To: design team
From: engineering manager
Subject: kick-off, radio-controlled tracked flail mower

Contractors and hire firms want a mower for banks and orchards where nobody should walk behind the machine. They buy through dealers, who transport it on small trailers and repair it with ordinary tools. We plan 300 a year, at a works cost of no more than 5,000 euros.

**Work**
- Nominal cut 1,000 mm, with the tracks inside the mown strip.
- Cutting height 25 to 180 mm, set by radio; full travel in 15 s or less.
- Mowing at 2.5 km/h, moving between jobs at 4.5 km/h.
- Climbs 20 degrees continuously. Mean ground pressure below 25 kPa.

**Limits**
- At most 1,650 long, 1,350 wide and 950 mm high, in every working position.
- At most 450 kg.

**Given**
- The 459 cc petrol engine our dealers stock: 9.6 kW at 3,600 rpm, 25 mm shaft with an 8 x 7 key. Its four M10 feet are 175 x 115 mm apart and 133 mm below the shaft.
- On-board supply of 24 V.

**Safety and abuse**
- Guards over the drives to ISO 13857.
- The operator can take drive off the flails at the machine with the engine running. They then stand still within 7 s, also with worn parts.
- A stop button, or loss of radio, stops travel, lift and engine.
- Whatever meets stems ahead of the head takes 500 N rearward. Whatever protects the engine from branches takes 1,000 N downward.
- Expect wet grass, dust and cuttings everywhere.

**Our shop**
We are a sheet-metal and welding shop with a small turning section. The deburring tumbler takes pieces up to 300 mm; longer edges are brushed by hand, and bench hours are short.

The designer's answer:

## What the bank asks of the drive

At the 450 kg limit, a 20 degree slope pulls back with 450 x 9.81 x sin 20 = 1,510 N. With rolling resistance, the tracks need about 1.3 kW at 2.5 km/h. The head must rise over 155 mm, and the flails need most of the engine.

## Engine and head on one rocking cradle

The obvious layout fixes the engine to the chassis and swings only the head. With the shafts where I need them, the distance from crankshaft to first driven shaft would then shrink from 428 to 384 mm over the lift. A tightener would have to take up nearly 90 mm of belt at every lift.

So hood, engine and generator share one cradle, which rocks in the tub on two 25 mm pins. Belt centres never change. The engine adds little to the lift, because I estimate its centre of mass only 130 mm ahead of the pivot: 34 kg x 9.81 x 0.13 = 43 N m. The price is that the engine tilts with the head.

The rotor lies 700 mm ahead of the pivot. A travel of 15.7 degrees carries the flail tips from 21 to 212 mm above the ground.

## Electric travel and lift

Hydrostatic drive would do the job, but it brings pumps, tank, cooler and hoses that brush can tear. The cost aim rules it out. With 24 V on board, I use two 850 W brushless motors with 32:1 planetary gearboxes and spring brakes.

- Torque: 850 W at 3,000 rpm is 2.7 N m; x 32 x 0.9 gives 78 N m at each sprocket.
- Pull: nine teeth at 60 mm pitch give a radius of 86 mm, so both tracks pull 1,800 N.
- Speed: 94 rpm x 0.54 m is 3.0 km/h. With the field weakened to 5,000 rpm it is 5.1 km/h.
- Supply: 1,700 W of output needs about 2.0 kW at 85% efficiency. The generator gives 28 V x 80 A = 2.2 kW, and two 12 V batteries cover peaks.

A 6 kN screw actuator pushes the cradle's tail down to raise the head. Its lever is 224 mm at the lowest cut and 210 mm at the highest, so it gives at least 1,250 N m. I estimate that the head needs 3.8 kN. The screw locks itself, so no valve or brake is needed.

## Carrying power to the rotor's end

A single belt from engine to rotor must run outside the hood. The crankshaft ends 401 mm short of that plane, and moving the engine that far over would put its weight on the right track. A cross shaft bridges the gap instead: two belts from the engine to the shaft, then two outside the right end plate.

Pulleys of 125 and 140 mm turn the rotor at 3,600 x 125/140 = 3,214 rpm, with tips at 54 m/s. At the engine's 28 N m peak, each belt pulls 28/0.0625/2 = 224 N.

An electromagnetic clutch could be worked by radio, but it costs more than an idler on an arm. I take the idler. A lever on the fender pulls it into the belts through a cable and spring. When let go, a second spring presses a friction block on a drum on the cross shaft.

## Flails that can hit a stone

Twenty pairs of Y blades hang on a tube 88.9 mm across. Each pair is 71 mm wide at its tips and the pitch is 49 mm, so the cuts overlap and together sweep 19 x 49 + 71 = 1,002 mm. A pitch of 48 mm would stop at 983. Two opposed helices keep the rotor in balance by layout. Each pair pulls about 3.4 kN on its M12 bolt (0.26 kg at 114 mm radius), only 15 MPa in double shear.

Blades are 42CrMo4 at 48 HRC. At 12,000 a year they justify a blanking die. Both edges are ground, so a worn blade can be turned round.

## Tracks inside the swath

A stock rubber track, 150 wide with 35 links, saves a mould. At 800 mm between centres the outer edges are 950 mm apart, inside the flails' 1,002. Three rollers and an idler run between two 5 mm plates on M20 bolts. The idler slides in an open slot and is tensioned by a screw.

## Cuttings and fingers

Most of the electrics sit on a tray in a closed box behind the engine. Two fans blow in through foam filters and keep its pressure above the outside. Engine and actuator leads pass through grommets in the bulkhead and hang in loops for the lift.

The outer belt guard has 8 mm slots, with its outer face 20 mm from the pulleys, which is the ISO 13857 distance. The right end plate closes its back: it runs out to the guard's rim, 87 mm from the cross shaft. Cut close round the bearing, at 58 mm, it would leave a gap of 29 mm. A rubber plug shuts the 20 mm hole for the grease gun.

The inner guard's louvres are 8 mm wide too. They are 57 mm from the belts, and at 10 mm wide they would have to be 80 mm away.

## Making 300 a year

At this volume and cost, press tools for the body don't pay. Tub, hood, cradle and guards are S235 plate, laser-cut, folded and welded. Box section and tube are sawn or bent. Shafts, hubs and rollers are turned. Pulleys are turned from cast-iron bar, and the idler wheels are sand-cast iron.

Most plates longer than the tumbler takes have their edges broken 0.3 mm by brush, before folding, while they are still flat. That costs bench hours, as does balancing each welded rotor. Whether the shop has enough of them for 300 a year must be worked out.

Engine, generator, gear motors, actuator, tracks, belts, bearings, radio and all electrics but the relay board are bought.

## Assembly and service

The end plates have slots open at the bottom, so the rotor goes in from below with its flails hung. Shafts, belts, engine and guards follow on the cradle. The cradle then slides into the tub from the front and takes its two pins from outside. Tracks, tray, wiring, lid and cage come last.

Flail bolts draw out toward the middle of the hood, so blades are changed without removing the rotor. A hatch in the rear wall reaches the travel motors and their brake releases. Whether ordinary tools do for every repair, a dealer must still try.

## Check against the brief

- **Cut 1,000 mm:** missed. The tips sweep 1,002 mm, but the skids reach in under the outermost flails and press the grass down there, so only the 2 x 473 = 946 mm between them is mown. Tracks inside the strip: missed by 2 mm a side. The skids must narrow from 78 to 43 mm, so that they end flush with the end plates' inner faces, 508 mm from the middle. Then the whole 1,002 mm is mown.
- **Height 25 to 180 mm:** met, 21 to 212. **Lift in 15 s:** met, 60 mm at 5 mm/s is 12 s.
- **Speeds:** met, 3.0 and 5.1 km/h.
- **20 degrees:** to be tested. At 450 kg the motors leave 300 N for rolling. Grip is unproven, and so is engine lubrication: with the head fully raised on that slope the engine tilts 36 degrees. Its maker must state the tilt it bears; if that is less, the engine can't rock with the head as drawn.
- **Ground pressure:** met, 396 x 9.81 N on 2 x 667 x 150 mm is 19 kPa.
- **Size:** met. Length is 1,484 mm at the lowest cut, width 1,219 with the transmitter's strap hanging, height 835.
- **Mass:** met. My budget was 370 kg; the sum of the pieces is about 396.
- **Engine and 24 V:** met: feet 175 x 115 mm apart and 133 mm below the shaft, a 25 mm pulley bore with an 8 x 7 key, two 12 V batteries in series.
- **ISO 13857:** missed. The inner guard's louvres comply. The outer guard's slots do so only as drawn: 20 mm leaves nothing for welding or the shafts' 1 mm of float, so they must narrow to 6 mm, which needs only 10. The generator's belt runs uncovered beside the inner guard. The inner guard is also open on its left, where a hand can reach the cross shaft's pulley and the engine's belts over the generator. On its right, gaps of up to 35 mm in front of and above the plate that carries the cross shaft's inner bearing lead to the brake drum and the pulley, and so does a gap of 17 mm between the guard's front edge and the hood. Beyond that bearing's housing, its inner ring and the cross shaft turn bare for 15 mm before the shaft's tube begins. Sheet must close the left side and these gaps, and cover the bare shaft and the generator's belt. It has to leave the generator free to slide, and muffler and tank stand over the gap, so where the sheet divides to lift out past them has to be worked out.
- **Flails still in 7 s:** to be tested; I estimate 5.6 s, and 6.3 s with a worn block. The same test must show that the belts let go with the engine running.
- **Wet grass, dust and cuttings:** to be tested. Filters can clog and a wet brake block grips less, so the box's heat and the stopping time must be measured wet and dirty.
- **Stop button and radio loss:** to be tested. The circuit drops travel, lift and ignition. It doesn't release the clutch, so the flails run down with the engine, without their brake. An electromagnet on the stop circuit must replace the ratchet that holds the clutch lever in, and let the lever go at every stop; its force and price have to be worked out.
- **500 N on the push bar:** met by the bar, not shown for its rails. 500 x 1,067/4 N mm on 992 mm³ is 134 MPa in S235 at mid-span. Near one end, 500 x 288 N mm at that leg's upper bolt gives 145 MPa. The 20 mm rails have only 464 mm³: hinged at their ends they would see 288 MPa, above S235's 235, so they must be made of the bar's 28 mm tube.
- **1,000 N on the cage:** met. 1,000 x 700/4 N mm on 1,155 mm³ is 151 MPa in a cross tube. With the whole load over one foot, the fender sees 1,000 x 77 N mm on 408 mm³, or 189 MPa.
- **Cost:** not costed. Electric drive, the idler clutch, the stock track and cut plate serve it. Bought parts and shop hours must be priced against the 5,000 euros before we order for the series.

Three more compromises remain. The head has no float, so the operator follows the ground by radio. The hood is open at the front below its lip, and thrown stones must be tested. A curtain of chains must hang ahead of the lip first, so far out that no stem can drag it into the flails, though it will bend some stems before they are cut. Its rail then meets stems before the push bar does, so it must take the 500 N too, and stay within the 1,650 - 1,484 = 166 mm of length that are left. At full travel load the generator takes about 3 kW from the flails.

The model below still lacks the narrower skids, the outer guard's narrower slots, the thicker push rails, the inner guard's sheet, the clutch lever's electromagnet and the chain curtain, and it can't be released without them.

design.py (build123d, millimetres) builds the pieces and their assembly, and ends with product, the parts list, where each made piece names the folder of its shop programs. Its other words: bodies: what moves as one, the first standing still; joins: how the copies of a body hold; joints: a tree, each at 0 in the pose drawn; stops: copies that meet at the end of a range; loops: pins that close a linkage; couples: gears, screws, belts and cables; rolls: how it runs on the floor; springs: their two ends; cables: drawn only; order: each copy with the way it comes from, and how far; show: about six seconds of the product at work; along: threaded on before the wire is fixed; yearly: how many are made in a year; spec: the ratings, loads, sizes and flows of such a product; drives: what moves each axis; tools: tool points with their payload. Part 1 of 6:

FILE: design.py
"""Radio-controlled tracked flail mower, 1000 mm cut, 459 cc petrol engine, 24 V travel drive.

x runs to the rear, y to the machine's right, z up; the fenders' front edge is x = 0.
Hood, engine and generator ride on one cradle that rocks in the tub. Their sizes stand in the
head's frame: x and z from the rotor's axis, with the head level.
"""

import functools
import math

from build123d import *


LEFT, RIGHT = -1, 1
SIDES = (LEFT, RIGHT)
CLEAR = {3: 3.4, 4: 4.5, 6: 6.6, 8: 9, 10: 11, 12: 13, 20: 21}  # clearance holes, by thread
BEND_R = {2: 2, 3: 3.5, 4: 5, 5: 5, 6: 8}  # inside radius on the brake, by thickness
CLINCH = {4: (7.9, 5.4, 2), 6: (11, 8.7, 4)}  # self-clinching nuts: body, shank, height
WELD_NUT = {6: (11, 5, 8), 8: (14, 6.5, 10.5), 10: (17, 8, 12.5)}  # DIN 929: across flats, height, hole for the pilot
COUNTERSINK = {6: 13.44, 10: 22.4}  # ISO 10642
STANDOFF_D = 4.2
EDGE_BREAK = 0.3  # brushed onto the blanks of plates that are too long for the tumbler, at the bench

# Tub
TUB_T = 5
TUB_IN = 268
TUB_OUT = TUB_IN + TUB_T
TUB_LOW = 90
FENDER_Z = 378
FENDER_Y = 366
FENDER_L = 953
FENDER_R = 20
TUB_OUTLINE = [(0, FENDER_Z), (0, 200, 20), (90, TUB_LOW, 20), (862, TUB_LOW, 20), (936, 164, 20), (936, 320, 10), (FENDER_L, 337, 10), (FENDER_L, FENDER_Z)]
MEMBER_W, MEMBER_H, MEMBER_T = 60, 40, 3  # box section of the cross members
MEMBER_X = (225, 470)
MEMBER_Z, WALL_MEMBER_Z = 120, 180
HANGER_AT, HANGER_D = (232, 242), 6  # the hole in each side by which the tub hangs for coating

# Electrical box
BOX_FRONT, BOX_RIDGE, BOX_REAR = 707, 813, 928
BOX_Y = 300
BOX_TOP, BOX_EAVE = 555, 523
PANEL_T = 2
PANEL_IN = BOX_Y - PANEL_T
BULKHEAD_T = 4
HATCH_Z, HATCH_W, HATCH_H, HATCH_T, HATCH_LAP = 243, 436, 126, 2, 26  # in the rear wall, to the travel motors and their brakes' release
HATCH_SCREWS = [(y, HATCH_Z + z) for y in (-205, 205) for z in (-45, 45)]
MOTOR_VENT_Y, MOTOR_VENT_L, MOTOR_VENT_PITCH, MOTOR_VENTS = 125, 110, 15, 5  # in the hatch, away from the cuttings
PAN_T = 3
PAN_LOW, PAN_KNEE = 100, 70
LID_T, LID_LIP, LID_GAP = 2, 18, 2.5
LID_Y, LID_PAD_D = BOX_Y + LID_T, 14  # the lid stands off the panels, and its screws bear on two pads where the panels spring
LID_SCREW = (BOX_RIDGE - 2, 545)
LOCK_AT, LOCK_D, LOCK_FLAT, LOCK_L, LOCK_HEAD, LOCK_HEAD_H, LOCK_PLUG = (736, 0), 16, 13.5, 16, 19, 2, 11  # cam lock in the lid
LOCK_CAM, LOCK_CAM_W, LOCK_CAM_T, LOCK_GRIP, LOCK_NUT = 30, 13, 2, 16.2, (19, 2.5)
LOCK_SQUARE, LOCK_END, LOCK_THREAD = 6, LOCK_GRIP + LOCK_CAM_T, 9  # the cam is screwed onto the plug's square end
LOCK_SLOT = (48, 4)  # in the bulkhead, behind the lid's lip
TRAY_T, TRAY_Z, TRAY_FLANGE, TRAY_PLAY = 2, 312, 30, 2  # its long edges are folded, the front one down and the rear one up
TRAY_TOP = TRAY_Z + TRAY_T
TRAY_FRONT = 713
TRAY_LUG_L, TRAY_LUG_W, TRAY_LUG_T = 36, 26, 6  # the tray lies on four of these
TRAY_SCREWS = [(x, s * (TUB_IN - TRAY_LUG_W / 2)) for x in (745, 895) for s in SIDES]
VENT_LEFT, VENT_RIGHT = (875, 436), (775, 470)
VENT_RINGS, VENT_SLOT, VENT_WEB = (13, 24, 35), 6, 5
STOP_AT, STOP_HOLE = (884, 500), 22.3
METER_AT, METER_W, METER_H = (807, 503), 58, 26
BREAKER_AT, BREAKER_W, BREAKER_H, BREAKER_EARS = (748, 450), 36, 45, 54
SOCKET_AT, SOCKET_W, SOCKET_H, SOCKET_EARS = (808, 453), 24, 24, 36
SOCKET_FLANGE, SOCKET_FLANGE_T, SOCKET_DEEP = 30, 3, 24
LAMP_AT, LAMP_D = [(739, 490), (757, 490)], 8
FAN_S, FAN_T, FAN_PITCH = 80, 25, 71.5
FILTER_T, FILTER_MAT_T = 10, 8  # a foam filter between each vent and its fan
FAN_IN = PANEL_IN - FILTER_T - FAN_T
GROMMET_HOLE, GROMMET_BORE = 25, 19
PANEL_GROMMET_AT, PANEL_GROMMET_HOLE, PANEL_GROMMET_BORE = (900, 400), 10, 5  # for the lead of the clutch lever's switch
WALL_GROMMETS = [(80, 512), (60, 345)]  # y, z
TRAY_GROMMETS = [(735, -45), (735, 45)]  # x, y
SADDLE_AT = [(-230, 511), (200, 528)]  # y, z
SADDLE_REACH, SADDLE_RISE = 15, 9  # from its screw to its cable
REGULATOR_AT, REGULATOR_PITCH = (-75, 520), 36  # y, z
BATTERY_L, BATTERY_W, BATTERY_H = 181, 77, 167  # 12 V starter battery
BATTERY_X, BATTERY_Y = 830, (123, 200)
BATTERY_POLE = (-76, 24)
FUSE_BAR, FUSE_REACH, FUSE_CUBE, FUSE_H = 3, 28, 22, 26  # battery terminal fuse
CHARGE_FUSE_TURN = 45  # clear of the right fan
MAT_T, MAT_R = 2, 5  # self-adhesive rubber under the batteries
BATTERY_Z = TRAY_TOP + MAT_T
HOLDER_T, HOLDER_FOOT, HOLDER_W, FENCE_L, FENCE_H = 2, 20, 25, 120, 25  # strap over the batteries, and the fence in front of them
CONTROLLER_AT, CONTROLLER_L, CONTROLLER_W, CONTROLLER_H = (858, -30), 116, 146, 46
CONTROLLER_HOLES = [(x, y) for x in (-42, 42) for y in (-81, 81)]
CONTROLLER_ROW = 12 - CONTROLLER_L / 2
CONTROLLER_STUDS = {"plus": -58, "minus": -36, "left": -14, "right": 8}  # y, along its front edge
CONTROLLER_PLUGS = {"left": 26, "right": 40, "radio": 54, "stop": 66}
CONTACTOR_AT, RECEIVER_AT, EQUALISER_AT = (860, -160), (860, -225), (778, 0)
AERIAL_AT, AERIAL_D, AERIAL_H, AERIAL_STUD = (-150, 480), 48, 18, 18  # y, z: outside the steel box, on its rear wall
EAR_PITCH, EAR_T = 66, 3  # feet of contactor, receiver and equaliser
BOARD_AT, BOARD_W, BOARD_L, BOARD_T, BOARD_RISE = (760, -182), 80, 120, 1.6, 10
BOARD_HOLES = [(x, y) for x in (-35, 35) for y in (-55, 55)]
# Each lead is wired to its coded plug outside the box. The plug goes into an upright socket on the board, and is screwed down from above
BOARD_SOCKETS = {"supply": (33, 39.5, 90, 2), "stop": (33, 18, 90, 2), "coil": (33, -3.5, 90, 2), "aux": (-6, 53, 180, 2), "radio": (33, -27.5, 90, 3),
    "lift": (-33, 32, -90, 2), "start": (-33, -12, -90, 2), "ignition": (-33, -34, -90, 2), "lever": (-33, 10, -90, 2)}  # x, y, turn, poles
POLE_PITCH, HEADER_Y, HEADER_H, HEADER_WALL, HEADER_DEEP = 5.08, (-3.8, 4.8), 12, 1, 8.3
PLUG_W, PLUG_TOP, PLUG_FLANGE = 15, 22, 5

# Cage
CAGE_D, CAGE_WALL, CAGE_BEND = 32, 2, 80
CAGE_Y = 350
CAGE_FEET = (105, 635)
CAGE_TOP = 819
CAGE_LEAN = 37
CAGE_TIE_X, CAGE_TIE_D, CAGE_TIE_EAR = (230, 490), 30, 9
FOOT_L, FOOT_W, FOOT_T, FOOT_TOE, FOOT_BOLT = 98, 44, 5, 73, 47
COPE_GAP = 0.125

# Clutch lever on the right fender
LEVER_BOLTS, LEVER_BOLT_Y = (733, 798), 349
LEVER_PIVOT, LEVER_Y = (770, 430), 322
LEVER_LEAN, LEVER_L, LEVER_THROW, LEVER_DRUM = 48, 205, 85, 44

# Running gear
TRACK_Y = 400
TRACK_W, TRACK_PITCH, TRACK_LINKS, TRACK_T, TREAD_H = 150, 60, 35, 14, 10  # a stock rubber track, 150 x 60 x 35
TRACK_WINDOW = (30, 18)
TRACK_EDGE = (30, 8)  # the inner face rises toward each edge: how wide, how far
GUIDE_IN, GUIDE_OUT, GUIDE_H = 13, 24, 20
TREAD_BLOCK = [(-9, 13), (9, 13), (9, 34), (17, 39), (17, 53), (9, 58), (9, 74), (-9, 74), (-9, 58), (-17, 53), (-17, 39), (-9, 34)]
IDLER_R, ROLLER_R = 90, 57
IDLER = (123, TRACK_T + TREAD_H + IDLER_R)  # where the track is tight; it draws back 50 mm, which gives 98 mm of slack
ROLLERS = [(x, TRACK_T + TREAD_H + ROLLER_R) for x in (310, 550, 790)]
SPROCKET = (830, 245)
SPROCKET_T, SPROCKET_TEETH, TOOTH_H, TOOTH_ROOT, TOOTH_TIP = 12, 9, 13, 24, 12
SPROCKET_R = SPROCKET_TEETH * TRACK_PITCH / math.tau - TRACK_T / 2
SPROCKET_PCD, SPROCKET_EYE, SPROCKET_EYE_R = 68, 14, 59
HUB_FLANGE_D, HUB_FLANGE_T, HUB_BOSS_D, HUB_BOSS_L, HUB_PILOT_D = 90, 12, 50, 18, 45
FRAME_T = 5
FRAME_TOP, FRAME_LOW = 170, 46
WHEEL_STACK, FRAME_PLAY = 100, 1  # a wheel with its spacers, and the room to push it in; the axle bolt draws the plates up
FRAME_GAP = WHEEL_STACK + FRAME_PLAY  # between the outer plate and the cheek
FRAME_OUT = TRACK_Y + FRAME_GAP / 2 + FRAME_T
FRAME_FRONT, FRAME_REAR, FRAME_HEEL = 85, 856, 818
IDLER_SLOT_END = 182
FRAME_SLOTS = [(FRAME_FRONT - 20, 255, 56), (325, 462, 32), (738, FRAME_REAR + 20, 44)]  # from, to, wide: idler, tension bar, sprocket
GUSSET_X, GUSSET_L, GUSSET_H = (298, 722), 148, 48
WEB_H = 70  # the webs carry the track frames into the cross members
WHEEL_W = 80
WHEEL_BORE, WHEEL_RELIEF_D, WHEEL_RELIEF = 29, 40, 2  # the bore keeps the sleeve in line with the bolt, and is relieved behind each bearing
ROLLER_GROOVE_W, ROLLER_GROOVE_R = 52, 35
IDLER_RIM_W, IDLER_RIM_R, IDLER_WEB, IDLER_HUB_R = 22, 76, 16, 34  # the web is thick enough to feed the rim as the casting freezes
BEARING_BORE, BEARING_D, BEARING_W, BEARING_RING = 20, 47, 14, 28.6  # 6204
SLEEVE_D, SLEEVE_BORE, RING_LEAD = 28, 20.25, 0.5
AXLE_L, AXLE_THREAD = 150, 52  # ISO 4014 M20: its plain shank runs through both bearings
FORK_T, FORK_H, FORK_FRONT, FORK_BACK, FORK_BEND = 5, 35, 20, 102, 8
FORK_RISE = 18  # it slopes up from the axle, so that its back passes over the first roller
TENSION_Z, TENSION_LUG_X, TENSION_TAB_X = 189, 482, 402
TENSION_T, TENSION_W = 8, 28
TENSION_BAR_T = 10

# Travel gear motor
GEAR_D, GEAR_L, GEAR_FLANGE, GEAR_FLANGE_T, GEAR_BOLTS = 104, 83, 120, 12, 96
GEAR_RATIO = 32  # 3 km/h at the rated speed, and 5 km/h in the high range
MOTOR_D, MOTOR_L, BRAKE_D, BRAKE_L = 100, 125, 84, 40
MOTOR_WATTS, MOTOR_RPM, MOTOR_TOP_RPM = 850, 3000, 5000

# Keyed seats: DIN 6885 key 8 x 7 x 32, end bolt M10
SEAT_D, SEAT_L, SEAT_SHORT = 28, 44, 0.5
PULLEY_BORE, PULLEY_LEAD = 25, 0.5  # a pulley is clamped on a land of 2 mm
KEY_W, KEY_H, KEY_L, KEY_DEEP, KEY_HUB = 8, 7, 32, 4, 3.3
SLIP = 0.03  # off a shaft that slides into its bore
FLOAT = 1  # between a shoulder and a flange bearing on a weldment; the set screws place the shaft
END_WASHER_D, END_WASHER_T = 40, 4
END_THREAD, END_DRILL = 25, 31
SPRING_WASHER = (10.2, 18.1, 2.2)  # DIN 127 B
LEAD_IN = 1

# Head, in its own frame
ROTOR_AT = (-257, 262)
HEAD_TILT = 6.5  # as it stands; 0 is the lowest cut
HEAD_TRAVEL = 15.7  # between the actuator's end switches: 21 to 212 mm of cutting height
END_IN, END_T = 508, 8
END_OUT = END_IN + END_T
END_R, END_LOW_R = 200, 150
END_NOSE = [(-115, -96), (-226, 30), (-234, 36), (-234, 60)]
END_TAIL = [(200, 160), (256, 160, 6), (258, 96, 8), (239, 84, 8), (238, 55, 6), (198, 55, 3), (198, -53, 10), (70, -133)]
END_SHOULDER = 151
ROTOR_SLOT = 44
CROSS = (211, 256)
UPRIGHT_HALF, UPRIGHT_T = 58, 6
TENSIONER_PIVOT, TENSIONER_CLAMP, TENSIONER_AT = (126, 242), (122, 140), (122, 109)
TENSIONER_SWING = (-4, 9)  # it takes up 32 mm of belt
JACK_AT, JACK_Y, JACK_PIN_D, JACK_LUG_X, JACK_LUG_W = (124, 186), 532, 16, 162, 24  # a screw in the lug pushes the arm's pin
HOOD_T = 4
HOOD_TOP, HOOD_BACK = 184, 194
HOOD = [(-186, 52), (-165, 103), (-72, HOOD_TOP), (100, HOOD_TOP), (HOOD_BACK, 84), (HOOD_BACK, -45)]
LIP_T, LIP_TOP, LIP_DROP, LIP_ROOT = 3, 60, 28, -184
LIP_SLITS, LIP_SLIT_L = [y + d for y in (-360, -120, 120, 360) for d in (-42, 42)], 70
BEAM_TOP, BEAM_FRONT, BEAM_LOW = 160, 126.5, 10
BEAM_BACK = HOOD_BACK + HOOD_T
COVER_T, COVER_H, COVER_FOOT = 2, 20, 20
COVER_X, COVER_Y = (-40, 66), (-445, 445)
COVER_SCREWS = [(x, y) for x in (COVER_X[0] - 11, COVER_X[1] + 11) for y in (-400, 0, 400)]
SLOT_COVER_T, SLOT_COVER_LOW = 2, -144
SLOT_COVER_SCREWS, KEY_HOLE = [(s * 36, -22) for s in SIDES], 10  # under the bearing's flange
SKID_T, SKID_Y = 5, (473, 551)
SKID = [(-239, 58), (-239, 14), (-170, -107), (-30, -182), (36, -182), (178, -112)]
SKID_TABS = [((-169, -10), 1), ((-94, -87), 2), ((115, -82), 4)]  # bolt, and the facet of the skid that the tab stands on
SKID_TAB_W = 30
PUSH_D, PUSH_WALL, PUSH_BEND = 28, 2, 70
PUSH_FOOT, PUSH_LEAN, PUSH_H = (-84, 78), 30, 352
PUSH_RAIL_D, PUSH_RAIL_EAR, PUSH_RAILS = 20, 11, (158, 252)
PUSH_SOCKET, PUSH_SOCKET_T, PUSH_SOCKET_L, PUSH_BOLTS = 35, 3, 85, (20, 64)
PUSH_Y = END_OUT + PUSH_SOCKET / 2

# Flange bearing UCF206
UCF_A, UCF_BOLTS, UCF_HOLE, UCF_T, UCF_HUB_D, UCF_HUB, UCF_MID = 108, 83, 12, 14, 74, 31, 18
UCF_BORE, UCF_SEAT, UCF_RING_D, UCF_RING_L, UCF_SHORT, UCF_OUTER_W, UCF_GRUB_END = 30, 62, 39.7, 38.1, 15.9, 19, 5
UCF_START = UCF_MID - UCF_SHORT
UCF_END = UCF_START + UCF_RING_L
UCF_GRUBS = (-150, -30)
UCF_WALL_HOLE = 46

# Rotor
ROTOR_D, ROTOR_WALL, ROTOR_HALF = 88.9, 5, 488
ROTOR_BORE = 80  # each end of the tube is bored true, for a diaphragm and the spigot of a wrap disc
DISC_D, DISC_T, SPIGOT_L, DISC_VENT_D, DISC_VENT_R = 96, 8, 6, 8, 28
VENT_PLUG_D, VENT_PLUG_L, VENT_PLUG_SUNK = 10, 8, 1  # each wrap disc's vent is plugged and welded shut when the rotor has cooled
VENT_SEAT_D, VENT_SEAT_L = VENT_PLUG_D + 0.2, VENT_PLUG_L + VENT_PLUG_SUNK
STUB_D, STUB_Y = 35, 410
PLUG_D, PLUGS = 10, 3  # the diaphragms are plug-welded through the tube
WEIGHT_Y, WEIGHT_R, WEIGHT_ARC = 441, 58, 50  # balance weights of 38 g, two at each end
STUB_SHOULDER = END_OUT + UCF_START - FLOAT - STUB_Y
FLAIL_SETS, FLAIL_PITCH, FLAIL_TWIST, FLAIL_PHASE = 20, 49, -72, 95  # two opposed helices of two whole turns: the rotor is in balance, also end to end
PIN_R, LUG_T, LUG_R, LUG_FOOT, LUG_HOLE = 75, 8, 18, 44, 12.5
FLAIL_BUSH_D, FLAIL_BUSH_L, FLAIL_PLAY = 18, 11.5, 0.3  # the bush slips in with this play, and the bolt draws the lugs up on it
LUG_GAP = FLAIL_BUSH_L + FLAIL_PLAY  # each pair is welded on a gauge; both faces are masked round the hole, so that no paint lies in the clamp
FLAIL_BOLT_L, FLAIL_SHANK, FLAIL_NUT_H = 50, 28, 13.3  # the plain shank runs through both lugs, and the thread ends in the washer
BLADE_T, BLADE_W, BLADE_SHANK, BLADE_LEG, BLADE_SPLAY, BLADE_BEND = 5, 36, 38, 57, 33, 10
BLADE_HOLE, BLADE_LAND, BLADE_BEVEL, BLADE_CORNER, BLADE_SWING = FLAIL_BUSH_D + 0.5, 1, 30, 3, 122
BUSH_D, BUSH_LEAD, FLAIL_BUSH_BORE, CLUTCH_BUSH_BORE = 16, 0.3, 12.25, 10.25

PIVOT = (700, 40)
PIVOT_D, PIVOT_HEAD_D, PIVOT_HEAD_T, PIVOT_PCD, PIVOT_BOSS_L, PIVOT_PILOT_D = 25, 60, 6, 44, 25, 40
PIVOT_THREAD, PIVOT_DRILL, PIVOT_PLAY = 12, 15, 0.15
ARM_IN, ARM_T = 244, 6
DECK_TOP, DECK_T, DECK_REAR = 89, 5, 800
ARM_OUTLINE = [(BEAM_BACK, BEAM_LOW), (BEAM_BACK, 152), (285, 152, 15), (340, 98, 15), (DECK_REAR + 8, 98, 5), (DECK_REAR + 8, 34, 15), (740, 2, 30),
    (660, 2, 30), (620, BEAM_LOW, 30)]
EYE_D, EYE_L, EYE_END = 50, 32, 265
PIVOT_BUSH_D, PIVOT_BUSH_L, PIVOT_BUSH_FLANGE, PIVOT_BUSH_T = 28, 21.5, 35, 1.5
TAIL_PIN = (925, 0)
TAIL_PLAY, TAIL_JAW, TAIL_TOE = 1, 20, 45  # the tail plate's jaws close round the tail member, and the upper one lies this far over the deck
TAB_T = 10  # the actuator's forks are 1 wider, for the plate's tolerance and its coat
BEARER_X = (486, 570, 652)  # box sections on edge under the engine, which put its rocking above 80 Hz
ACTUATOR_PIN = (662, 452.5)
ACTUATOR_IN, ACTUATOR_STROKE, ACTUATOR_FORCE, ACTUATOR_HOLDS, ACTUATOR_SPEED = 270, 60, 6000, 18000, 5  # the head's weight puts 3.8 kN on it
ACTUATOR_HOLE, ACTUATOR_EYE, ACTUATOR_SLOT, ACTUATOR_ROD, ACTUATOR_TUBE, ACTUATOR_OFFSET, ACTUATOR_GEAR = 12.2, 30, 11, 30, 42, 46, 45
BRACKET_T, BRACKET_TOP, BRACKET_DROP, BRACKET_HALF, BRACKET_OUT = 5, 502, 36, 55, 60
BRACKET_BOLTS = [(-22, s * 36) for s in SIDES]  # the looms are tied to these
SPINE_W, SPINE_T = 50, 12  # the post that takes the actuator's thrust down the bulkhead
CLEVIS_D, CLEVIS_L, CLEVIS_HEAD, CLEVIS_K, CLEVIS_HOLE, CLEVIS_END = 12, 40, 20, 4, 3.2, 5.5  # ISO 2341 B
INNER_UPRIGHT_Y = 220
DECK_SADDLE_X, DECK_SADDLE_Y = (528, 720), -216  # the generator's lead

# Engine, about its crankshaft
CRANK = (638, 222)
CRANK_D, CRANK_RPM, CRANK_NM = 25, 3600, 28
CRANK_HIGH = CRANK[1] - DECK_TOP
ENGINE_FEET = [(x, y) for x in (-110, 65) for y in (-75, 40)]
CASE_R, CASE_Y = 110, (-95, 69)
CYLINDER_RISE, CYLINDER_END, CYLINDER_Y = 20, 262, -32
SHROUD_R, SHROUD_Y, RECOIL_Y = 128, -195, -250

B_SECTION, A_SECTION = (16.6, 9.5, 4.2), (13, 8, 3.3)  # 5L and AX: top width, height, pitch line below the top
GROOVE_ANGLE, GROOVE_EXTRA, GROOVE_PITCH, GROOVE_EDGE = 34, 5.5, 19, 12.5  # ISO 4183, B up to 190 and A up to 118; a belt's flanks close to this as it bends
PULLEY_D, CRANK_PULLEY_D, CRANK_A_D, GENERATOR_PULLEY_D = 140, 125, 118, 80  # pitch diameters
PULLEY_RECESS_D, PULLEY_RECESS = 64, 2
PULLER_R, PULLER_THREAD, PULLER_DRILL = 25, 12, 15  # three M6 holes, by which the inner pulley is drawn off
INNER_PULLEY_Y, OUTER_PULLEY_Y = 157, 558  # the faces that seat on the shafts' shoulders
CRANK_PULLEY_Y = 80
GENERATOR_BELT_Y = 92
JOCKEY_D, JOCKEY_L = 100, 48  # the largest that the outer guard has room for
CLUTCH_JOCKEY_D, CLUTCH_JOCKEY_FLANGE = 125, 5
KEEPER_GAP, KEEPER_ANGLE, KEEPER_L, KEEPER_THREAD, KEEPER_IN = 4, 85, 110, 22, 12  # two pins lift the slack belts out of the crank pulley

# Clutch and rotor brake. Pulled, the jockey holds the belts' slack side at 185 N. Let go, it gives them 27 mm
# of slack, and the brake spring alone presses the block on the drum: 9.1 N m, which stops the rotor in 5.6 s (8.1 N m and 6.3 s when worn).
# Of the rod's 65 mm, the spring's stretch takes 25 and the arm's throw 20. The other 20 are lost motion in the rod's slot:
# 11 for 4 mm of wear of the block, and 9 for taking up the belts' stretch at the adjuster.
CLUTCH_PIVOT, CLUTCH_KNEE, CLUTCH_AT = (298, 205), (385, 180), (460, 200)
CLUTCH_EYE, CLUTCH_STOP_X = (392, 126), 740
BRAKE_EYE, BRAKE_ANCHOR = (384, 152), (218, CLUTCH_EYE[1])
CLUTCH_T, CLUTCH_THROW, CLUTCH_HOLE = 8, 12, 7
CLUTCH_BUSH_L = CLUTCH_T + 0.3
CLUTCH_BOSS_T, CLUTCH_FLOAT = 7.2, 0.3  # the arm is faced under the pivot's washer, so that it swings freely whatever the plate measures; both faces are masked
CLUTCH_FACING_D, CLUTCH_PIVOT_L = END_WASHER_D + 2, CLUTCH_BOSS_T + CLUTCH_FLOAT
CLUTCH_Y = INNER_PULLEY_Y + 2 + CLUTCH_BUSH_L
CLUTCH_JOCKEY_Y = CLUTCH_Y - CLUTCH_BUSH_L - JOCKEY_L / 2
DECK_WINDOW_X, DECK_WINDOW = 451, (66, 52)  # the jockey sinks into it as the block wears, and chaff falls through
CLUTCH_COLLAR_D, CLUTCH_COLLAR_T, CLUTCH_POST_W = 36, 8, 70
DRUM_D, DRUM_WALL, DRUM_L = 136, 8, 29
SHOE_ANGLE, SHOE_L, SHOE_W, SHOE_T, BLOCK_T = 55, 40, 22, 4, 6
CLUTCH_SPRING, CLUTCH_SPRING_FREE, CLUTCH_SPRING_FITTED = (4, 25, 13), 114, 139  # wire, outside, coils; it pulls with 620 N, and the lever takes 150 N
CLUTCH_SPRING_LOOP = 24  # its rear hook is a long loop, in which the rod's eye runs on
BRAKE_SPRING, BRAKE_SPRING_FREE = (2.8, 20, 27), 108  # it pulls with 205 N on a new block, and 175 N on a worn one
ADJUSTER_L, ADJUSTER_OUT = 90, 27  # the hollow screw that the Bowden cable ends in, and its thread behind the post
ROD_D, ROD_L, ROD_EYE, ROD_EYE_T, ROD_HOLE, ROD_SLOT = 6, 234, 14, 3, 6, 24  # the rod on its wire, with a slotted eye

# Tensioner and generator
TENSIONER_T, STUD_D, STUD_PILOT = 8, 25, 16
GENERATOR, GENERATOR_D, GENERATOR_Y = (336, 155), 115, (-85, 70)
GENERATOR_FOOT, GENERATOR_FOOT_L, GENERATOR_EAR, GENERATOR_EAR_T = (420, 110), 50, (300, 226), 16
GENERATOR_SLIDE = 24  # its foot slides forward in the lugs to take up the belt
GENERATOR_SHIM = (10, 16, 1)  # the fork is wider than the foot by this ring, which is picked to fill what welding leaves; the lugs are masked
STAY_POST, STAY_END, STAY_W, STAY_T = (222, 158), (346, 236), 24, 5
POST_W, POST_T = 30, 6

# Guards
GUARD_T = 2
OUTER_GUARD_R, OUTER_GUARD_Y = 87, 620
PETAL_W = 8  # ISO 13857: a slot of 8 mm stands 20 mm from what turns
OUTER_GUARD_TABS, GUARD_TAB_T, GUARD_TAB_OUT = [(75, 1), (150, -1)], 4, 17  # along the guard from the rotor, and to which side
INNER_GUARD_Y = (108, 208)
INNER_GUARD = [(116, 192), (116, 356, 92), (724, 300, 80), (724, DECK_TOP + 3)]
INNER_GUARD_FRONT, INNER_GUARD_FOOT, INNER_GUARD_BOLTS = 274, 30, (330, 692)
INNER_GUARD_SCREW = (123, 236)  # y, z
LOUVRE_X, LOUVRE_PITCH, LOUVRES, LOUVRE_Z = 320, 39, 7, 243
GENERATOR_COVER_Y = (-115, 40)
GENERATOR_COVER = [(238, DECK_TOP + 1), (262, 234, 66), (426, 206)]
GENERATOR_COVER_HEEL, GENERATOR_COVER_FOOT, GENERATOR_COVER_BOLTS = 376, 24, (262, 330)
GENERATOR_VENT = (322, 155)
SHAFT_TUBE, SHAFT_TUBE_T, SHAFT_TUBE_Y, SHAFT_FLANGE_T = 50, 2, 266, 4

# Transmitter
RADIO_W, RADIO_H, RADIO_DEEP, RADIO_FRAME_D = 196, 122, 84, 16
RADIO_AT, RADIO_YAW = (-4, -422), -28
RADIO_STICKS = [(-54, 48), (54, 48), (-13, 74), (13, 74), (0, 44)]


def turned(point, angle, about=(0, 0)):
    """A point of the side view, turned about +y: nose up."""
    c, s, x, z = math.cos(math.radians(angle)), math.sin(math.radians(angle)), point[0] - about[0], point[1] - about[1]
    return about[0] + x * c + z * s, about[1] - x * s + z * c


def on_ground(point):
    """A point of the head's side view, in the machine's frame."""
    x, z = turned(point, HEAD_TILT)
    return ROTOR_AT[0] + x, ROTOR_AT[1] + z


HEAD = Location((ROTOR_AT[0], 0, ROTOR_AT[1]), (0, HEAD_TILT, 0))
PIVOT_AT = on_ground(PIVOT)
GUARD_L, GUARD_ANGLE = math.hypot(*CROSS), math.degrees(math.atan2(CROSS[1], CROSS[0]))
PUSH_BOLT_AT = [turned((PUSH_FOOT[0], PUSH_FOOT[1] + up), -PUSH_LEAN, PUSH_FOOT) for up in PUSH_BOLTS]
GUARD_BOLT_AT = [turned((along, side * (OUTER_GUARD_R + GUARD_TAB_OUT)), -GUARD_ANGLE) for along, side in OUTER_GUARD_TABS]
ACTUATOR_L = math.dist(ACTUATOR_PIN, on_ground(TAIL_PIN))
BOX_SLOPE = (BOX_TOP - BOX_EAVE) / (BOX_REAR - BOX_RIDGE)


# ---------------------------------------------------------------- sketches that many pieces use


def rounded(points, closed=True):
    """Lines through the points; a third number rounds that corner."""
    spots, edges, ends = [Vector(p[0], p[1]) for p in points], [], []
    for k, (p, here) in enumerate(zip(points, spots)):
        if len(p) > 2 and p[2]:
            back, on = (spots[k - 1] - here).normalized(), (spots[(k + 1) % len(spots)] - here).normalized()
            half = math.acos(back.dot(on)) / 2
            a, b = here + back * (p[2] / math.tan(half)), here + on * (p[2] / math.tan(half))
            ends.append((a, b, Edge.make_three_point_arc(a, here + (back + on).normalized() * (p[2] / math.sin(half) - p[2]), b)))
        else:
            ends.append((here, here, None))
    for k, (_, b, arc) in enumerate(ends):
        edges += [arc] if arc else []
        following = ends[(k + 1) % len(ends)][0]
        if (closed or k + 1 < len(ends)) and (following - b).length > 1e-6:
            edges.append(Edge.make_line(b, following))
    return edges


def outline(points):
    """The face inside the points."""
    area = sum(a[0] * b[1] - a[1] * b[0] for a, b in zip(points, points[1:] + points[:1]))
    return Face(Wire(rounded(points if area > 0 else points[::-1])))


def beside(points, t):
    """The corners of a line that runs t to the left of the points."""
    ways = [Vector(b[0] - a[0], b[1] - a[1]).normalized() for a, b in zip(points, points[1:])]
    out = []
    for p, a, b in zip(points, ways[:1] + ways, ways + ways[-1:]):
        mitre = Vector(-a.Y - b.Y, a.X + b.X) * (t / (1 + a.dot(b)))
        out.append((p[0] + mitre.X, p[1] + mitre.Y, a.cross(b).Z))
    return out


def folded(points, t, radius=None):
    """The section of folded plate. The points run along one face, and the metal lies t to their left. A third number is a rolled corner's inside radius."""
    near, far = [], []
    for p, (x, y, turn) in zip(points, beside(points, t)):
        inside = (p[2] if len(p) > 2 else radius or BEND_R[abs(t)]) * (abs(turn) > 1e-9)
        outside = inside and inside + abs(t)
        near.append((p[0], p[1], outside if turn * t > 0 else inside))
        far.append((x, y, inside if turn * t > 0 else outside))
    return outline(near + far[::-1])


def cut_edges(plate, t):
    """The sharp edges along both faces of a cut plate, but for those of round holes."""
    faces = {}
    for face in plate.faces():
        for edge in face.edges():
            if not edge.is_closed and abs(edge.length - t) > 0.01:
                faces.setdefault(edge, []).append(face.normal_at(edge @ 0.5))
    return [edge for edge, normals in faces.items() if abs(normals[0].dot(normals[-1])) < 0.5]


def around(wheels, out=0):
    """The closed run of a belt, anticlockwise round wheels (x, y, radius); a negative radius is a wheel on its back."""
    runs = []
    for a, b in zip(wheels, wheels[1:] + wheels[:1]):
        way = math.atan2(b[1] - a[1], b[0] - a[0]) - math.acos((a[2] - b[2]) / math.dist(a[:2], b[:2]))
        runs.append([Vector(w[0] + (w[2] + out) * math.cos(way), w[1] + (w[2] + out) * math.sin(way)) for w in (a, b)])
    edges = []
    for (start, end), (following, _) in zip(runs, runs[1:] + runs[:1]):
        edges += [Edge.make_line(start, end), Edge.make_tangent_arc(end, end - start, following)]
    return Wire(edges)


def link(a, b, ra, rb):
    """A lever's outline round two eyes."""
    return Face(around([(*a, ra), (*b, rb)]))


def flower(petals, inner, outer, wide):
    """A vent of drop-shaped petals."""
    return [link((inner, 0), (outer - wide / 2, 0), 1.5, wide / 2).rotate(Axis.Z, 90 + k * 360 / petals) for k in range(petals)]


def ring_vent():
    """A round vent of three rings of slots."""
    with BuildSketch() as vent:
        for r in VENT_RINGS:
            gap = math.degrees((VENT_SLOT + VENT_WEB) / r)
            for start in (90, 210, 330):
                SlotArc(Edge.make_circle(r, start_angle=start + gap / 2, end_angle=start + 120 - gap / 2), VENT_SLOT)
    return vent.sketch


def side_view(y=0):
    """A sketch plane at y whose axes are x and z; an extrusion from it runs toward -y."""
    return Plane.XZ.offset(-y)


def end_view(x=0):
    """A sketch plane at x whose axes are y and z; an extrusion from it runs toward +x."""
    return Plane.YZ.offset(x)


def square(pitch, centre=(0, 0)):
    return [(centre[0] + a * pitch / 2, centre[1] + b * pitch / 2) for a in (-1, 1) for b in (-1, 1)]


ON_FLOOR = (Align.CENTER, Align.CENTER, Align.MIN)
HANGING = (Align.CENTER, Align.CENTER, Align.MAX)


# ---------------------------------------------------------------- chassis


@functools.cache
def make_tub_side_right(brushed=True):
    with BuildPart() as side:
        with BuildSketch(end_view()):
            add(folded([(TUB_IN, TUB_LOW), (TUB_IN, FENDER_Z), (FENDER_Y, FENDER_Z)], -TUB_T))
        extrude(amount=FENDER_L)
        with BuildSketch(side_view(FENDER_Y)):
            add(outline(TUB_OUTLINE))
            with Locations(SPROCKET):
                Circle(GEAR_D / 2 + 0.5, mode=Mode.SUBTRACT)
            with Locations(*square(GEAR_BOLTS, SPROCKET)):
                Circle(WELD_NUT[10][2] / 2, mode=Mode.SUBTRACT)
            with Locations(PIVOT_AT):
                Circle(PIVOT_PILOT_D / 2 + 0.15, mode=Mode.SUBTRACT)
            with Locations(HANGER_AT):
                Circle(HANGER_D / 2, mode=Mode.SUBTRACT)
        extrude(amount=FENDER_Y, mode=Mode.INTERSECT)
        fillet(side.edges().filter_by(Axis.Z).group_by(Axis.Y)[-1].sort_by(Axis.X)[-1], FENDER_R)
        with BuildSketch(Plane.XY.offset(FENDER_Z)):
            with Locations(*[(x - FOOT_BOLT, CAGE_Y) for x in CAGE_FEET]):
                Circle(CLEAR[10] / 2)
            with Locations(*[(x, LEVER_BOLT_Y) for x in LEVER_BOLTS]):
                SlotOverall(16, CLEAR[8], rotation=90)
        extrude(amount=-TUB_T, mode=Mode.SUBTRACT)
        if brushed:
            chamfer(cut_edges(side, TUB_T), EDGE_BREAK)
    return side.part


def make_tub_side_left(brushed=True):
    return mirror(make_tub_side_right(brushed), Plane.XZ)


def box_section(w, h, wall, length):
    with BuildPart() as tube:
        with BuildSketch():
            RectangleRounded(w, h, 2 * wall)
            RectangleRounded(w - 2 * wall, h - 2 * wall, wall, mode=Mode.SUBTRACT)
        extrude(amount=length)
    return tube.part


def vented_member(length):
    with BuildPart() as member:
        add(box_section(MEMBER_W, MEMBER_H, MEMBER_T, length))
        with Locations(Location((0, MEMBER_H / 2, length / 4), (90, 0, 0))):
            Cylinder(3, 3 * MEMBER_T, mode=Mode.SUBTRACT)  # vent and drain
    return member.part


def make_cross_member():
    return vented_member(2 * TUB_IN)


def box_wall(top, low):
    """Between the tub's sides below the fenders, and wider above them."""
    half = [(TUB_IN, low), (TUB_IN, FENDER_Z), (PANEL_IN, FENDER_Z), (PANEL_IN, top)]
    return outline(half + [(-y, z) for y, z in half[::-1]])


def make_bulkhead(brushed=True):
    with BuildPart() as wall:
        with BuildSketch(end_view()):
            add(box_wall(BOX_TOP, PAN_LOW - 5))
            with Locations(*WALL_GROMMETS):
                Circle(GROMMET_HOLE / 2, mode=Mode.SUBTRACT)
            with Locations(*SADDLE_AT, *[(REGULATOR_AT[0] + s * REGULATOR_PITCH / 2, REGULATOR_AT[1]) for s in SIDES]):
                Circle(CLEAR[6] / 2, mode=Mode.SUBTRACT)
            with Locations((LOCK_AT[1], BOX_TOP + LID_T - LOCK_GRIP - LOCK_CAM_T / 2)):
                SlotOverall(*LOCK_SLOT, mode=Mode.SUBTRACT)
        extrude(amount=BULKHEAD_T)
        if brushed:
            chamfer(cut_edges(wall, BULKHEAD_T), EDGE_BREAK)
    return wall.part


def make_rear_pan(brushed=True):
    with BuildPart() as pan:
        with BuildSketch(side_view()):
            add(folded([(BOX_FRONT + BULKHEAD_T, PAN_LOW), (BOX_REAR - PAN_KNEE, PAN_LOW), (BOX_REAR, PAN_LOW + PAN_KNEE), (BOX_REAR, BOX_EAVE)], PAN_T))
        extrude(amount=PANEL_IN, both=True)
        with BuildSketch(end_view(BOX_FRONT)):
            add(box_wall(BOX_TOP, 0))
        extrude(amount=BOX_REAR - BOX_FRONT, mode=Mode.INTERSECT)
        with Locations(*[(BOX_FRONT + 40, s * 200, PAN_LOW) for s in SIDES]):
            Cylinder(6, 3 * PAN_T, mode=Mode.SUBTRACT)  # drains
        with BuildSketch(end_view(BOX_REAR)):
            with Locations((0, HATCH_Z)):
                RectangleRounded(HATCH_W - 2 * HATCH_LAP, HATCH_H - HATCH_LAP, 12)
            with Locations(*HATCH_SCREWS):
                Circle(WELD_NUT[6][2] / 2)
            with Locations(AERIAL_AT):
                Circle(CLEAR[12] / 2)
        extrude(amount=-PAN_T, mode=Mode.SUBTRACT)
        if brushed:
            chamfer(cut_edges(pan, PAN_T), EDGE_BREAK)
    return pan.part


def make_motor_hatch(brushed=True):
    with BuildPart() as hatch:
        with BuildSketch(end_view()):
            with Locations((0, HATCH_Z)):
                RectangleRounded(HATCH_W, HATCH_H, 10)
                with GridLocations(MOTOR_VENT_Y, MOTOR_VENT_PITCH, 3, MOTOR_VENTS):
                    SlotOverall(MOTOR_VENT_L, VENT_SLOT, mode=Mode.SUBTRACT)
            with Locations(*HATCH_SCREWS):
                Circle(CLEAR[6] / 2, mode=Mode.SUBTRACT)
        extrude(amount=HATCH_T)
        if brushed:
            chamfer(cut_edges(hatch, HATCH_T), EDGE_BREAK)
    return hatch.part


def panel_blank():
    with BuildSketch() as blank:
        add(outline([(BOX_FRONT, FENDER_Z), (BOX_REAR, FENDER_Z), (BOX_REAR, BOX_EAVE - 0.3), (BOX_RIDGE, BOX_TOP - 0.3), (BOX_FRONT, BOX_TOP - 0.3)]))
        with Locations(LID_SCREW):
            Circle(CLINCH[6][1] / 2, mode=Mode.SUBTRACT)
    return blank.sketch


def ears(centre, pitch):
    return [(centre[0] + s * pitch / 2, centre[1]) for s in SIDES]


def make_control_panel():
    with BuildPart() as panel:
        with BuildSketch(side_view()):
            add(panel_blank())
            with Locations(VENT_LEFT):
                add(ring_vent(), mode=Mode.SUBTRACT)
            with Locations(STOP_AT):
                Circle(STOP_HOLE / 2, mode=Mode.SUBTRACT)
            with Locations(*LAMP_AT):
                Circle(LAMP_D / 2 + 0.15, mode=Mode.SUBTRACT)
            for at, w, h in ((METER_AT, METER_W, METER_H), (BREAKER_AT, BREAKER_W, BREAKER_H), (SOCKET_AT, SOCKET_W, SOCKET_H)):
                with Locations(at):
                    Rectangle(w + 0.4, h + 0.4, mode=Mode.SUBTRACT)
            with Locations(*ears(BREAKER_AT, BREAKER_EARS), *ears(SOCKET_AT, SOCKET_EARS)):
                Circle(CLEAR[4] / 2, mode=Mode.SUBTRACT)
            with Locations(*square(FAN_PITCH, VENT_LEFT)):
                Circle(CLEAR[4] / 2, mode=Mode.SUBTRACT)
        extrude(amount=PANEL_T / 2, both=True)
    return panel.part


def make_vent_panel():
    with BuildPart() as panel:
        with BuildSketch(side_view()):
            add(panel_blank())
            with Locations(VENT_RIGHT):
                add(ring_vent(), mode=Mode.SUBTRACT)
            with Locations(*square(FAN_PITCH, VENT_RIGHT)):
                Circle(CLEAR[4] / 2, mode=Mode.SUBTRACT)
            with Locations(PANEL_GROMMET_AT):
                Circle(PANEL_GROMMET_HOLE / 2, mode=Mode.SUBTRACT)
        extrude(amount=PANEL_T / 2, both=True)
    return panel.part


def lid_line(lip):
    """The lid's underside: lip, flat, slope, lip."""
    front, rear, eave = BOX_FRONT - LID_GAP, BOX_REAR + LID_GAP, BOX_EAVE - LID_GAP * BOX_SLOPE + 1
    return [(front, BOX_TOP - lip), (front, BOX_TOP), (BOX_RIDGE + 1 / BOX_SLOPE, BOX_TOP), (rear, eave), (rear, eave - lip)]


def make_lid(brushed=True):
    with BuildPart() as lid:
        with BuildSketch(side_view()):
            add(folded(lid_line(LID_LIP), LID_T))
        extrude(amount=LID_Y, both=True)
        with BuildSketch(Plane.XY.offset(BOX_TOP)):
            with Locations(LOCK_AT):
                Circle(LOCK_D / 2 + 0.2)
                Rectangle(2 * LOCK_D, LOCK_FLAT + 0.4, mode=Mode.INTERSECT)
        extrude(amount=LID_T, mode=Mode.SUBTRACT)
        if brushed:
            chamfer(cut_edges(lid, LID_T), EDGE_BREAK)
    return lid.part


def make_lid_end():
    top = [(x, z, (LID_T + BEND_R[LID_T]) * (abs(turn) > 0)) for x, z, turn in beside(lid_line(LID_LIP), LID_T)]
    with BuildPart() as end:
        with BuildSketch(side_view()):
            add(outline(top + [(BOX_RIDGE + 8, BOX_TOP - LID_LIP)]))
            with Locations(LID_SCREW):
                Circle(CLEAR[6] / 2, mode=Mode.SUBTRACT)
        extrude(amount=LID_T / 2, both=True)
    return end.part


def make_lid_pad():
    return plain_ring(CLEAR[6], LID_PAD_D, LID_T)


def shifted(centre, points):
    return [(centre[0] + x, centre[1] + y) for x, y in points]


EQUALISER_SCREWS = [(EQUALISER_AT[0], EQUALISER_AT[1] + s * EAR_PITCH / 2) for s in SIDES]
TRAY_M4 = shifted(CONTROLLER_AT, CONTROLLER_HOLES) + ears(CONTACTOR_AT, EAR_PITCH) + ears(RECEIVER_AT, EAR_PITCH) + EQUALISER_SCREWS
PACK_Y, PACK_HALF, PACK_FRONT = sum(BATTERY_Y) / 2, (BATTERY_Y[1] - BATTERY_Y[0] + BATTERY_W) / 2 + 0.3, BATTERY_X - BATTERY_L / 2 - 0.3
PACK_REAR = 2 * BATTERY_X - PACK_FRONT
HOLDER_SCREWS = [(BATTERY_X, PACK_Y + s * (PACK_HALF + HOLDER_T + HOLDER_FOOT / 2 + 1)) for s in SIDES]
FENCE_SCREWS = [(PACK_FRONT - HOLDER_T - HOLDER_FOOT / 2 - 1, y) for y in BATTERY_Y]
TRAY_M6 = HOLDER_SCREWS + FENCE_SCREWS

def make_tray(brushed=True):
    with BuildPart() as tray:  # the rear flange is the batteries' stop
        with BuildSketch(side_view()):
            add(folded([(TRAY_FRONT, TRAY_TOP - TRAY_FLANGE), (TRAY_FRONT, TRAY_TOP), (PACK_REAR, TRAY_TOP), (PACK_REAR, TRAY_TOP + TRAY_FLANGE)], -TRAY_T))
        extrude(amount=TUB_IN - TRAY_PLAY, both=True)
        with BuildSketch(Plane.XY.offset(TRAY_Z)):
            for spots, d in ((TRAY_M4, CLINCH[4][1]), (TRAY_M6, CLINCH[6][1]), (shifted(BOARD_AT, BOARD_HOLES), STANDOFF_D), (TRAY_GROMMETS, GROMMET_HOLE)):
                with Locations(*spots):
                    Circle(d / 2)
            with Locations(*TRAY_SCREWS):
                SlotCenterToCenter(TRAY_PLAY, CLEAR[6], rotation=90)
        extrude(amount=TRAY_T, mode=Mode.SUBTRACT)
        if brushed:
            chamfer(cut_edges(tray, TRAY_T), EDGE_BREAK)
    return tray.part


def make_tray_lug():
    with BuildPart() as lug:
        with BuildSketch():
            Rectangle(TRAY_LUG_L, TRAY_LUG_W)
            Circle(3, mode=Mode.SUBTRACT)
        extrude(amount=-TRAY_LUG_T)
    return lug.part


def make_battery_strap():
    foot, top, toe = TRAY_TOP + HOLDER_T, BATTERY_Z + BATTERY_H, PACK_HALF + HOLDER_T + HOLDER_FOOT
    half = [(toe, TRAY_TOP), (PACK_HALF, TRAY_TOP), (PACK_HALF, top)]
    with BuildPart() as strap:
        with BuildSketch(end_view(BATTERY_X)):
            add(folded([(PACK_Y - y, z) for y, z in half] + [(PACK_Y + y, z) for y, z in half[::-1]], HOLDER_T))
        extrude(amount=HOLDER_W / 2, both=True)
        with Locations(*[(*at, foot) for at in HOLDER_SCREWS]):
            Hole(CLEAR[6] / 2, HOLDER_T)
    return strap.part


def make_battery_mat():
    with BuildPart() as mat:
        with BuildSketch():
            RectangleRounded(BATTERY_L - 3, 2 * BATTERY_W - 2, MAT_R)
        extrude(amount=MAT_T)
    return mat.part


def make_battery_fence():
    with BuildPart() as fence:
        with BuildSketch(side_view(PACK_Y)):
            add(folded([(PACK_FRONT - HOLDER_T - HOLDER_FOOT, TRAY_TOP), (PACK_FRONT, TRAY_TOP), (PACK_FRONT, TRAY_TOP + FENCE_H)], HOLDER_T))
        extrude(amount=FENCE_L / 2, both=True)
        with Locations(*[(*at, TRAY_TOP + HOLDER_T) for at in FENCE_SCREWS]):
            Hole(CLEAR[6] / 2, HOLDER_T)
    return fence.part


def make_relay_board():
    with BuildPart() as board:
        with BuildSketch():
            Rectangle(BOARD_W, BOARD_L)
            with Locations(*BOARD_HOLES):
                Circle(1.6, mode=Mode.SUBTRACT)
        extrude(amount=BOARD_T)
    return board.part


def make_actuator_bracket():
    with BuildPart() as bracket:
        with BuildSketch(end_view()):
            add(folded([(-BRACKET_HALF, -BRACKET_DROP), (-BRACKET_HALF, 0), (BRACKET_HALF, 0), (BRACKET_HALF, -BRACKET_DROP)], -BRACKET_T))
        extrude(amount=-BRACKET_OUT)
        fillet(bracket.edges().filter_by(Axis.Y).group_by(Axis.Z)[0].group_by(Axis.X)[0], 10)
        with Locations(*BRACKET_BOLTS):
            Hole(CLEAR[8] / 2, BRACKET_T)
    return bracket.part


SPINE_LOW, SPINE_TOP = WALL_MEMBER_Z - MEMBER_W / 2, BRACKET_TOP - BRACKET_T


def make_actuator_post():
    with BuildPart() as post:
        Box(SPINE_T, SPINE_W, SPINE_TOP - SPINE_LOW, align=ON_FLOOR)
    return post.part


def make_actuator_rib():
    (x, z), root = ACTUATOR_PIN, BOX_FRONT - SPINE_T
    with BuildPart() as rib:
        with BuildSketch(side_view()):
            add(outline([(root, SPINE_TOP), (x - 16, SPINE_TOP), (x - 16, z - 13, 12), (root, z - 13)]))
            with Locations(ACTUATOR_PIN):
                Circle(ACTUATOR_HOLE / 2 + 0.1, mode=Mode.SUBTRACT)
        extrude(amount=TAB_T / 2, both=True)
    return rib.part


def chamfered_ring(outer, bore, length, lead=RING_LEAD):
    with BuildPart() as ring:
        Cylinder(outer / 2, length, align=ON_FLOOR)
        Cylinder(bore / 2, length, align=ON_FLOOR, mode=Mode.SUBTRACT)
        chamfer(ring.edges().filter_by(GeomType.CIRCLE), lead)
    return ring.part


def make_pivot_boss():
    with BuildPart() as boss:
        Cylinder(PIVOT_HEAD_D / 2, PIVOT_BOSS_L, align=ON_FLOOR)
        Cylinder(PIVOT_PILOT_D / 2, TUB_T, align=HANGING)
        Cylinder(PIVOT_D / 2, 4 * PIVOT_BOSS_L, mode=Mode.SUBTRACT)
        rims = boss.edges().filter_by(GeomType.CIRCLE).group_by(Axis.Z)
        chamfer(rims[0] + rims[-1], LEAD_IN)
        with Locations((0, 0, PIVOT_BOSS_L)):
            with PolarLocations(PIVOT_PCD / 2, 3):
                CounterBoreHole(2.5, 3, PIVOT_THREAD, PIVOT_DRILL)
    return boss.part


PIVOT_PIN_L = TUB_OUT + PIVOT_BOSS_L - (EYE_END - EYE_L)


def make_pivot_pin():
    with BuildPart() as pin:
        Cylinder(PIVOT_HEAD_D / 2, PIVOT_HEAD_T, align=ON_FLOOR)
        Cylinder((PIVOT_D - PIVOT_PLAY) / 2, PIVOT_PIN_L, align=HANGING)
        rims = pin.edges().filter_by(GeomType.CIRCLE).group_by(Axis.Z)
        chamfer(rims[0] + rims[-1], LEAD_IN)
        with PolarLocations(PIVOT_PCD / 2, 3):
            Hole(CLEAR[6] / 2)
    return pin.part


# ---------------------------------------------------------------- track frames and wheels


def frame_side(top):
    """The outer plate and the cheek, with the axles' holes."""
    with BuildSketch() as plate:
        add(outline([(FRAME_FRONT, top), (FRAME_FRONT, FRAME_LOW, 38), (FRAME_HEEL, FRAME_LOW, 25), (FRAME_REAR, FRAME_TOP - 22), (FRAME_REAR, top)]))
        with Locations(*ROLLERS):
            Circle(CLEAR[20] / 2, mode=Mode.SUBTRACT)
        with Locations((FRAME_FRONT, IDLER[1])):
            SlotCenterToCenter(2 * (IDLER_SLOT_END - FRAME_FRONT), CLEAR[20], mode=Mode.SUBTRACT)
    return plate.sketch


@functools.cache
def make_track_frame_right(brushed=True):
    with BuildPart() as frame:
        with BuildSketch(end_view(FRAME_FRONT)):
            add(folded([(TUB_OUT, FRAME_TOP), (FRAME_OUT, FRAME_TOP), (FRAME_OUT, FRAME_LOW)], -FRAME_T))
        extrude(amount=FRAME_REAR - FRAME_FRONT)
        with BuildSketch(side_view(FRAME_OUT)):
            add(frame_side(FRAME_TOP))
        extrude(amount=FRAME_OUT, mode=Mode.INTERSECT)
        with BuildSketch(Plane.XY.offset(FRAME_TOP)):
            for start, end, wide in FRAME_SLOTS:
                with Locations(((start + end) / 2, TRACK_Y)):
                    RectangleRounded(end - start, wide, 8)
        extrude(amount=-FRAME_T, mode=Mode.SUBTRACT)
        if brushed:
            chamfer(cut_edges(frame, FRAME_T), EDGE_BREAK)
    return frame.part


def make_track_frame_left(brushed=True):
    return mirror(make_track_frame_right(brushed), Plane.XZ)


def make_frame_cheek(brushed=True):
    with BuildPart() as cheek:
        with BuildSketch(side_view()):
            add(frame_side(FRAME_TOP - FRAME_T))
        extrude(amount=FRAME_T / 2, both=True)
        if brushed:
            chamfer(cut_edges(cheek, FRAME_T), EDGE_BREAK)
    return cheek.part


def make_frame_gusset():
    with BuildPart() as gusset:
        with BuildSketch(end_view()):
            add(outline([(8, 0), (GUSSET_L, 0), (GUSSET_L, 6), (8, GUSSET_H), (0, GUSSET_H), (0, 8)]))
        extrude(amount=FRAME_T / 2, both=True)
    return gusset.part


def make_frame_web():
    wide = TRACK_Y - FRAME_GAP / 2 - FRAME_T - TUB_OUT
    with BuildPart() as web:
        with BuildSketch(end_view()) as plate:
            Rectangle(wide, WEB_H, align=(Align.MIN, Align.MAX))
            chamfer(plate.vertices().group_by(Axis.Y)[-1], 8)
        extrude(amount=FRAME_T / 2, both=True)
    return web.part


def make_tension_lug():
    high = TENSION_Z - FRAME_TOP
    with BuildPart() as lug:
        with BuildSketch(end_view()):
            add(outline([(-TENSION_W / 2, -high), (TENSION_W / 2, -high), (TENSION_W / 2, 16, 6), (-TENSION_W / 2, 16, 6)]))
            Circle(CLEAR[12] / 2, mode=Mode.SUBTRACT)
        extrude(amount=TENSION_T / 2, both=True)
    return lug.part


def make_tension_fork():
    half = WHEEL_STACK / 2
    with BuildPart() as fork:
        with BuildSketch():
            add(folded([(-FORK_FRONT, -half), (FORK_BACK, -half), (FORK_BACK, half), (-FORK_FRONT, half)], FORK_T, FORK_BEND))
        extrude(amount=FORK_H / 2, both=True)
        with BuildSketch(side_view()):
            Circle(CLEAR[20] / 2)
        extrude(amount=half, both=True, mode=Mode.SUBTRACT)
    return fork.part


def make_tension_bar():
    heel, toe = [turned((IDLER[0] + FORK_BACK, IDLER[1] + s * (FORK_H / 2 - 2)), -FORK_RISE, IDLER) for s in SIDES]
    end, top = TENSION_TAB_X + TENSION_T / 2, FRAME_TOP - FRAME_T - 0.5
    with BuildPart() as bar:  # from the fork's back, over the first roller, up into the frame's slot
        with BuildSketch(side_view()):
            add(outline([heel, (end, heel[1], 12), (end, FRAME_TOP), (end - 30, FRAME_TOP), (end - 36, top), (toe[0] + 16, top, 10), toe]))
        extrude(amount=TENSION_BAR_T / 2, both=True)
    return bar.part


def wheel_bore():
    """Half the section of a wheel's bore: two N7 seats for 6204 bearings."""
    seat, end = BEARING_D / 2 - 0.01, WHEEL_W / 2
    floor, relief = end - BEARING_W, WHEEL_RELIEF_D / 2
    half = [(WHEEL_BORE / 2, floor - WHEEL_RELIEF), (relief, floor - WHEEL_RELIEF), (relief, floor), (seat, floor), (seat, end - 0.5), (seat + 0.5, end)]
    return [(r, -z) for r, z in half[::-1]] + half


def make_roller():
    end, gap = WHEEL_W / 2, ROLLER_GROOVE_W / 2
    half = [(ROLLER_R - LEAD_IN, end), (ROLLER_R, end - LEAD_IN), (ROLLER_R, gap), (ROLLER_GROOVE_R, gap)]
    with BuildPart() as roller:
        with BuildSketch(Plane.XZ):
            add(outline(wheel_bore() + half + [(r, -z) for r, z in half[::-1]]))
        revolve(axis=Axis.Z)
    return roller.part


IDLER_CAST = [(IDLER_HUB_R + 3, IDLER_WEB / 2, 5), (IDLER_RIM_R - 1, IDLER_WEB / 2, 3), (IDLER_RIM_R, IDLER_RIM_W / 2)]  # web and rim, with draft


def make_idler():
    half = [(IDLER_HUB_R, WHEEL_W / 2), *IDLER_CAST, (IDLER_R, IDLER_RIM_W / 2)]
    with BuildPart() as idler:
        with BuildSketch(Plane.XZ):
            add(outline(wheel_bore() + half + [(p[0], -p[1], *p[2:]) for p in half[::-1]]))
        revolve(axis=Axis.Z)
    return idler.part


WHEEL_SLEEVE_L = WHEEL_W - 2 * BEARING_W
ROLLER_SPACER_L = (WHEEL_STACK - WHEEL_W) / 2
IDLER_SPACER_L = ROLLER_SPACER_L - FORK_T


def make_wheel_sleeve():
    return chamfered_ring(SLEEVE_D, SLEEVE_BORE, WHEEL_SLEEVE_L)


def make_roller_spacer():
    return chamfered_ring(SLEEVE_D, SLEEVE_BORE, ROLLER_SPACER_L)


def make_idler_spacer():
    return chamfered_ring(SLEEVE_D, SLEEVE_BORE, IDLER_SPACER_L)


def make_sprocket():
    root, tip = SPROCKET_R - 4, SPROCKET_R + TOOTH_H
    with BuildPart() as sprocket:
        with BuildSketch():
            Circle(SPROCKET_R - 0.05)
            with PolarLocations(0, SPROCKET_TEETH):
                add(outline([(root, -TOOTH_ROOT / 2 - 1), (tip, -TOOTH_TIP / 2, 4), (tip, TOOTH_TIP / 2, 4), (root, TOOTH_ROOT / 2 + 1)]))
            Circle(HUB_PILOT_D / 2 + 0.15, mode=Mode.SUBTRACT)
            with PolarLocations(SPROCKET_EYE_R, SPROCKET_TEETH):
                Circle(SPROCKET_EYE / 2, mode=Mode.SUBTRACT)
            with PolarLocations(SPROCKET_PCD / 2, 4, 45):
                Circle(CLEAR[10] / 2, mode=Mode.SUBTRACT)
        extrude(amount=SPROCKET_T)
    return sprocket.part


def hub_keyway(bore):
    return outline([(0, -KEY_W / 2), (bore / 2 + KEY_HUB, -KEY_W / 2), (bore / 2 + KEY_HUB, KEY_W / 2), (0, KEY_W / 2)])


def seat_bore(d, start, end, lead=LEAD_IN):
    """Half the section of a bore with a lead-in at each end, from end back to start."""
    return [(d / 2 + lead, end), (d / 2, end - lead), (d / 2, start + lead), (d / 2 + lead, start)]
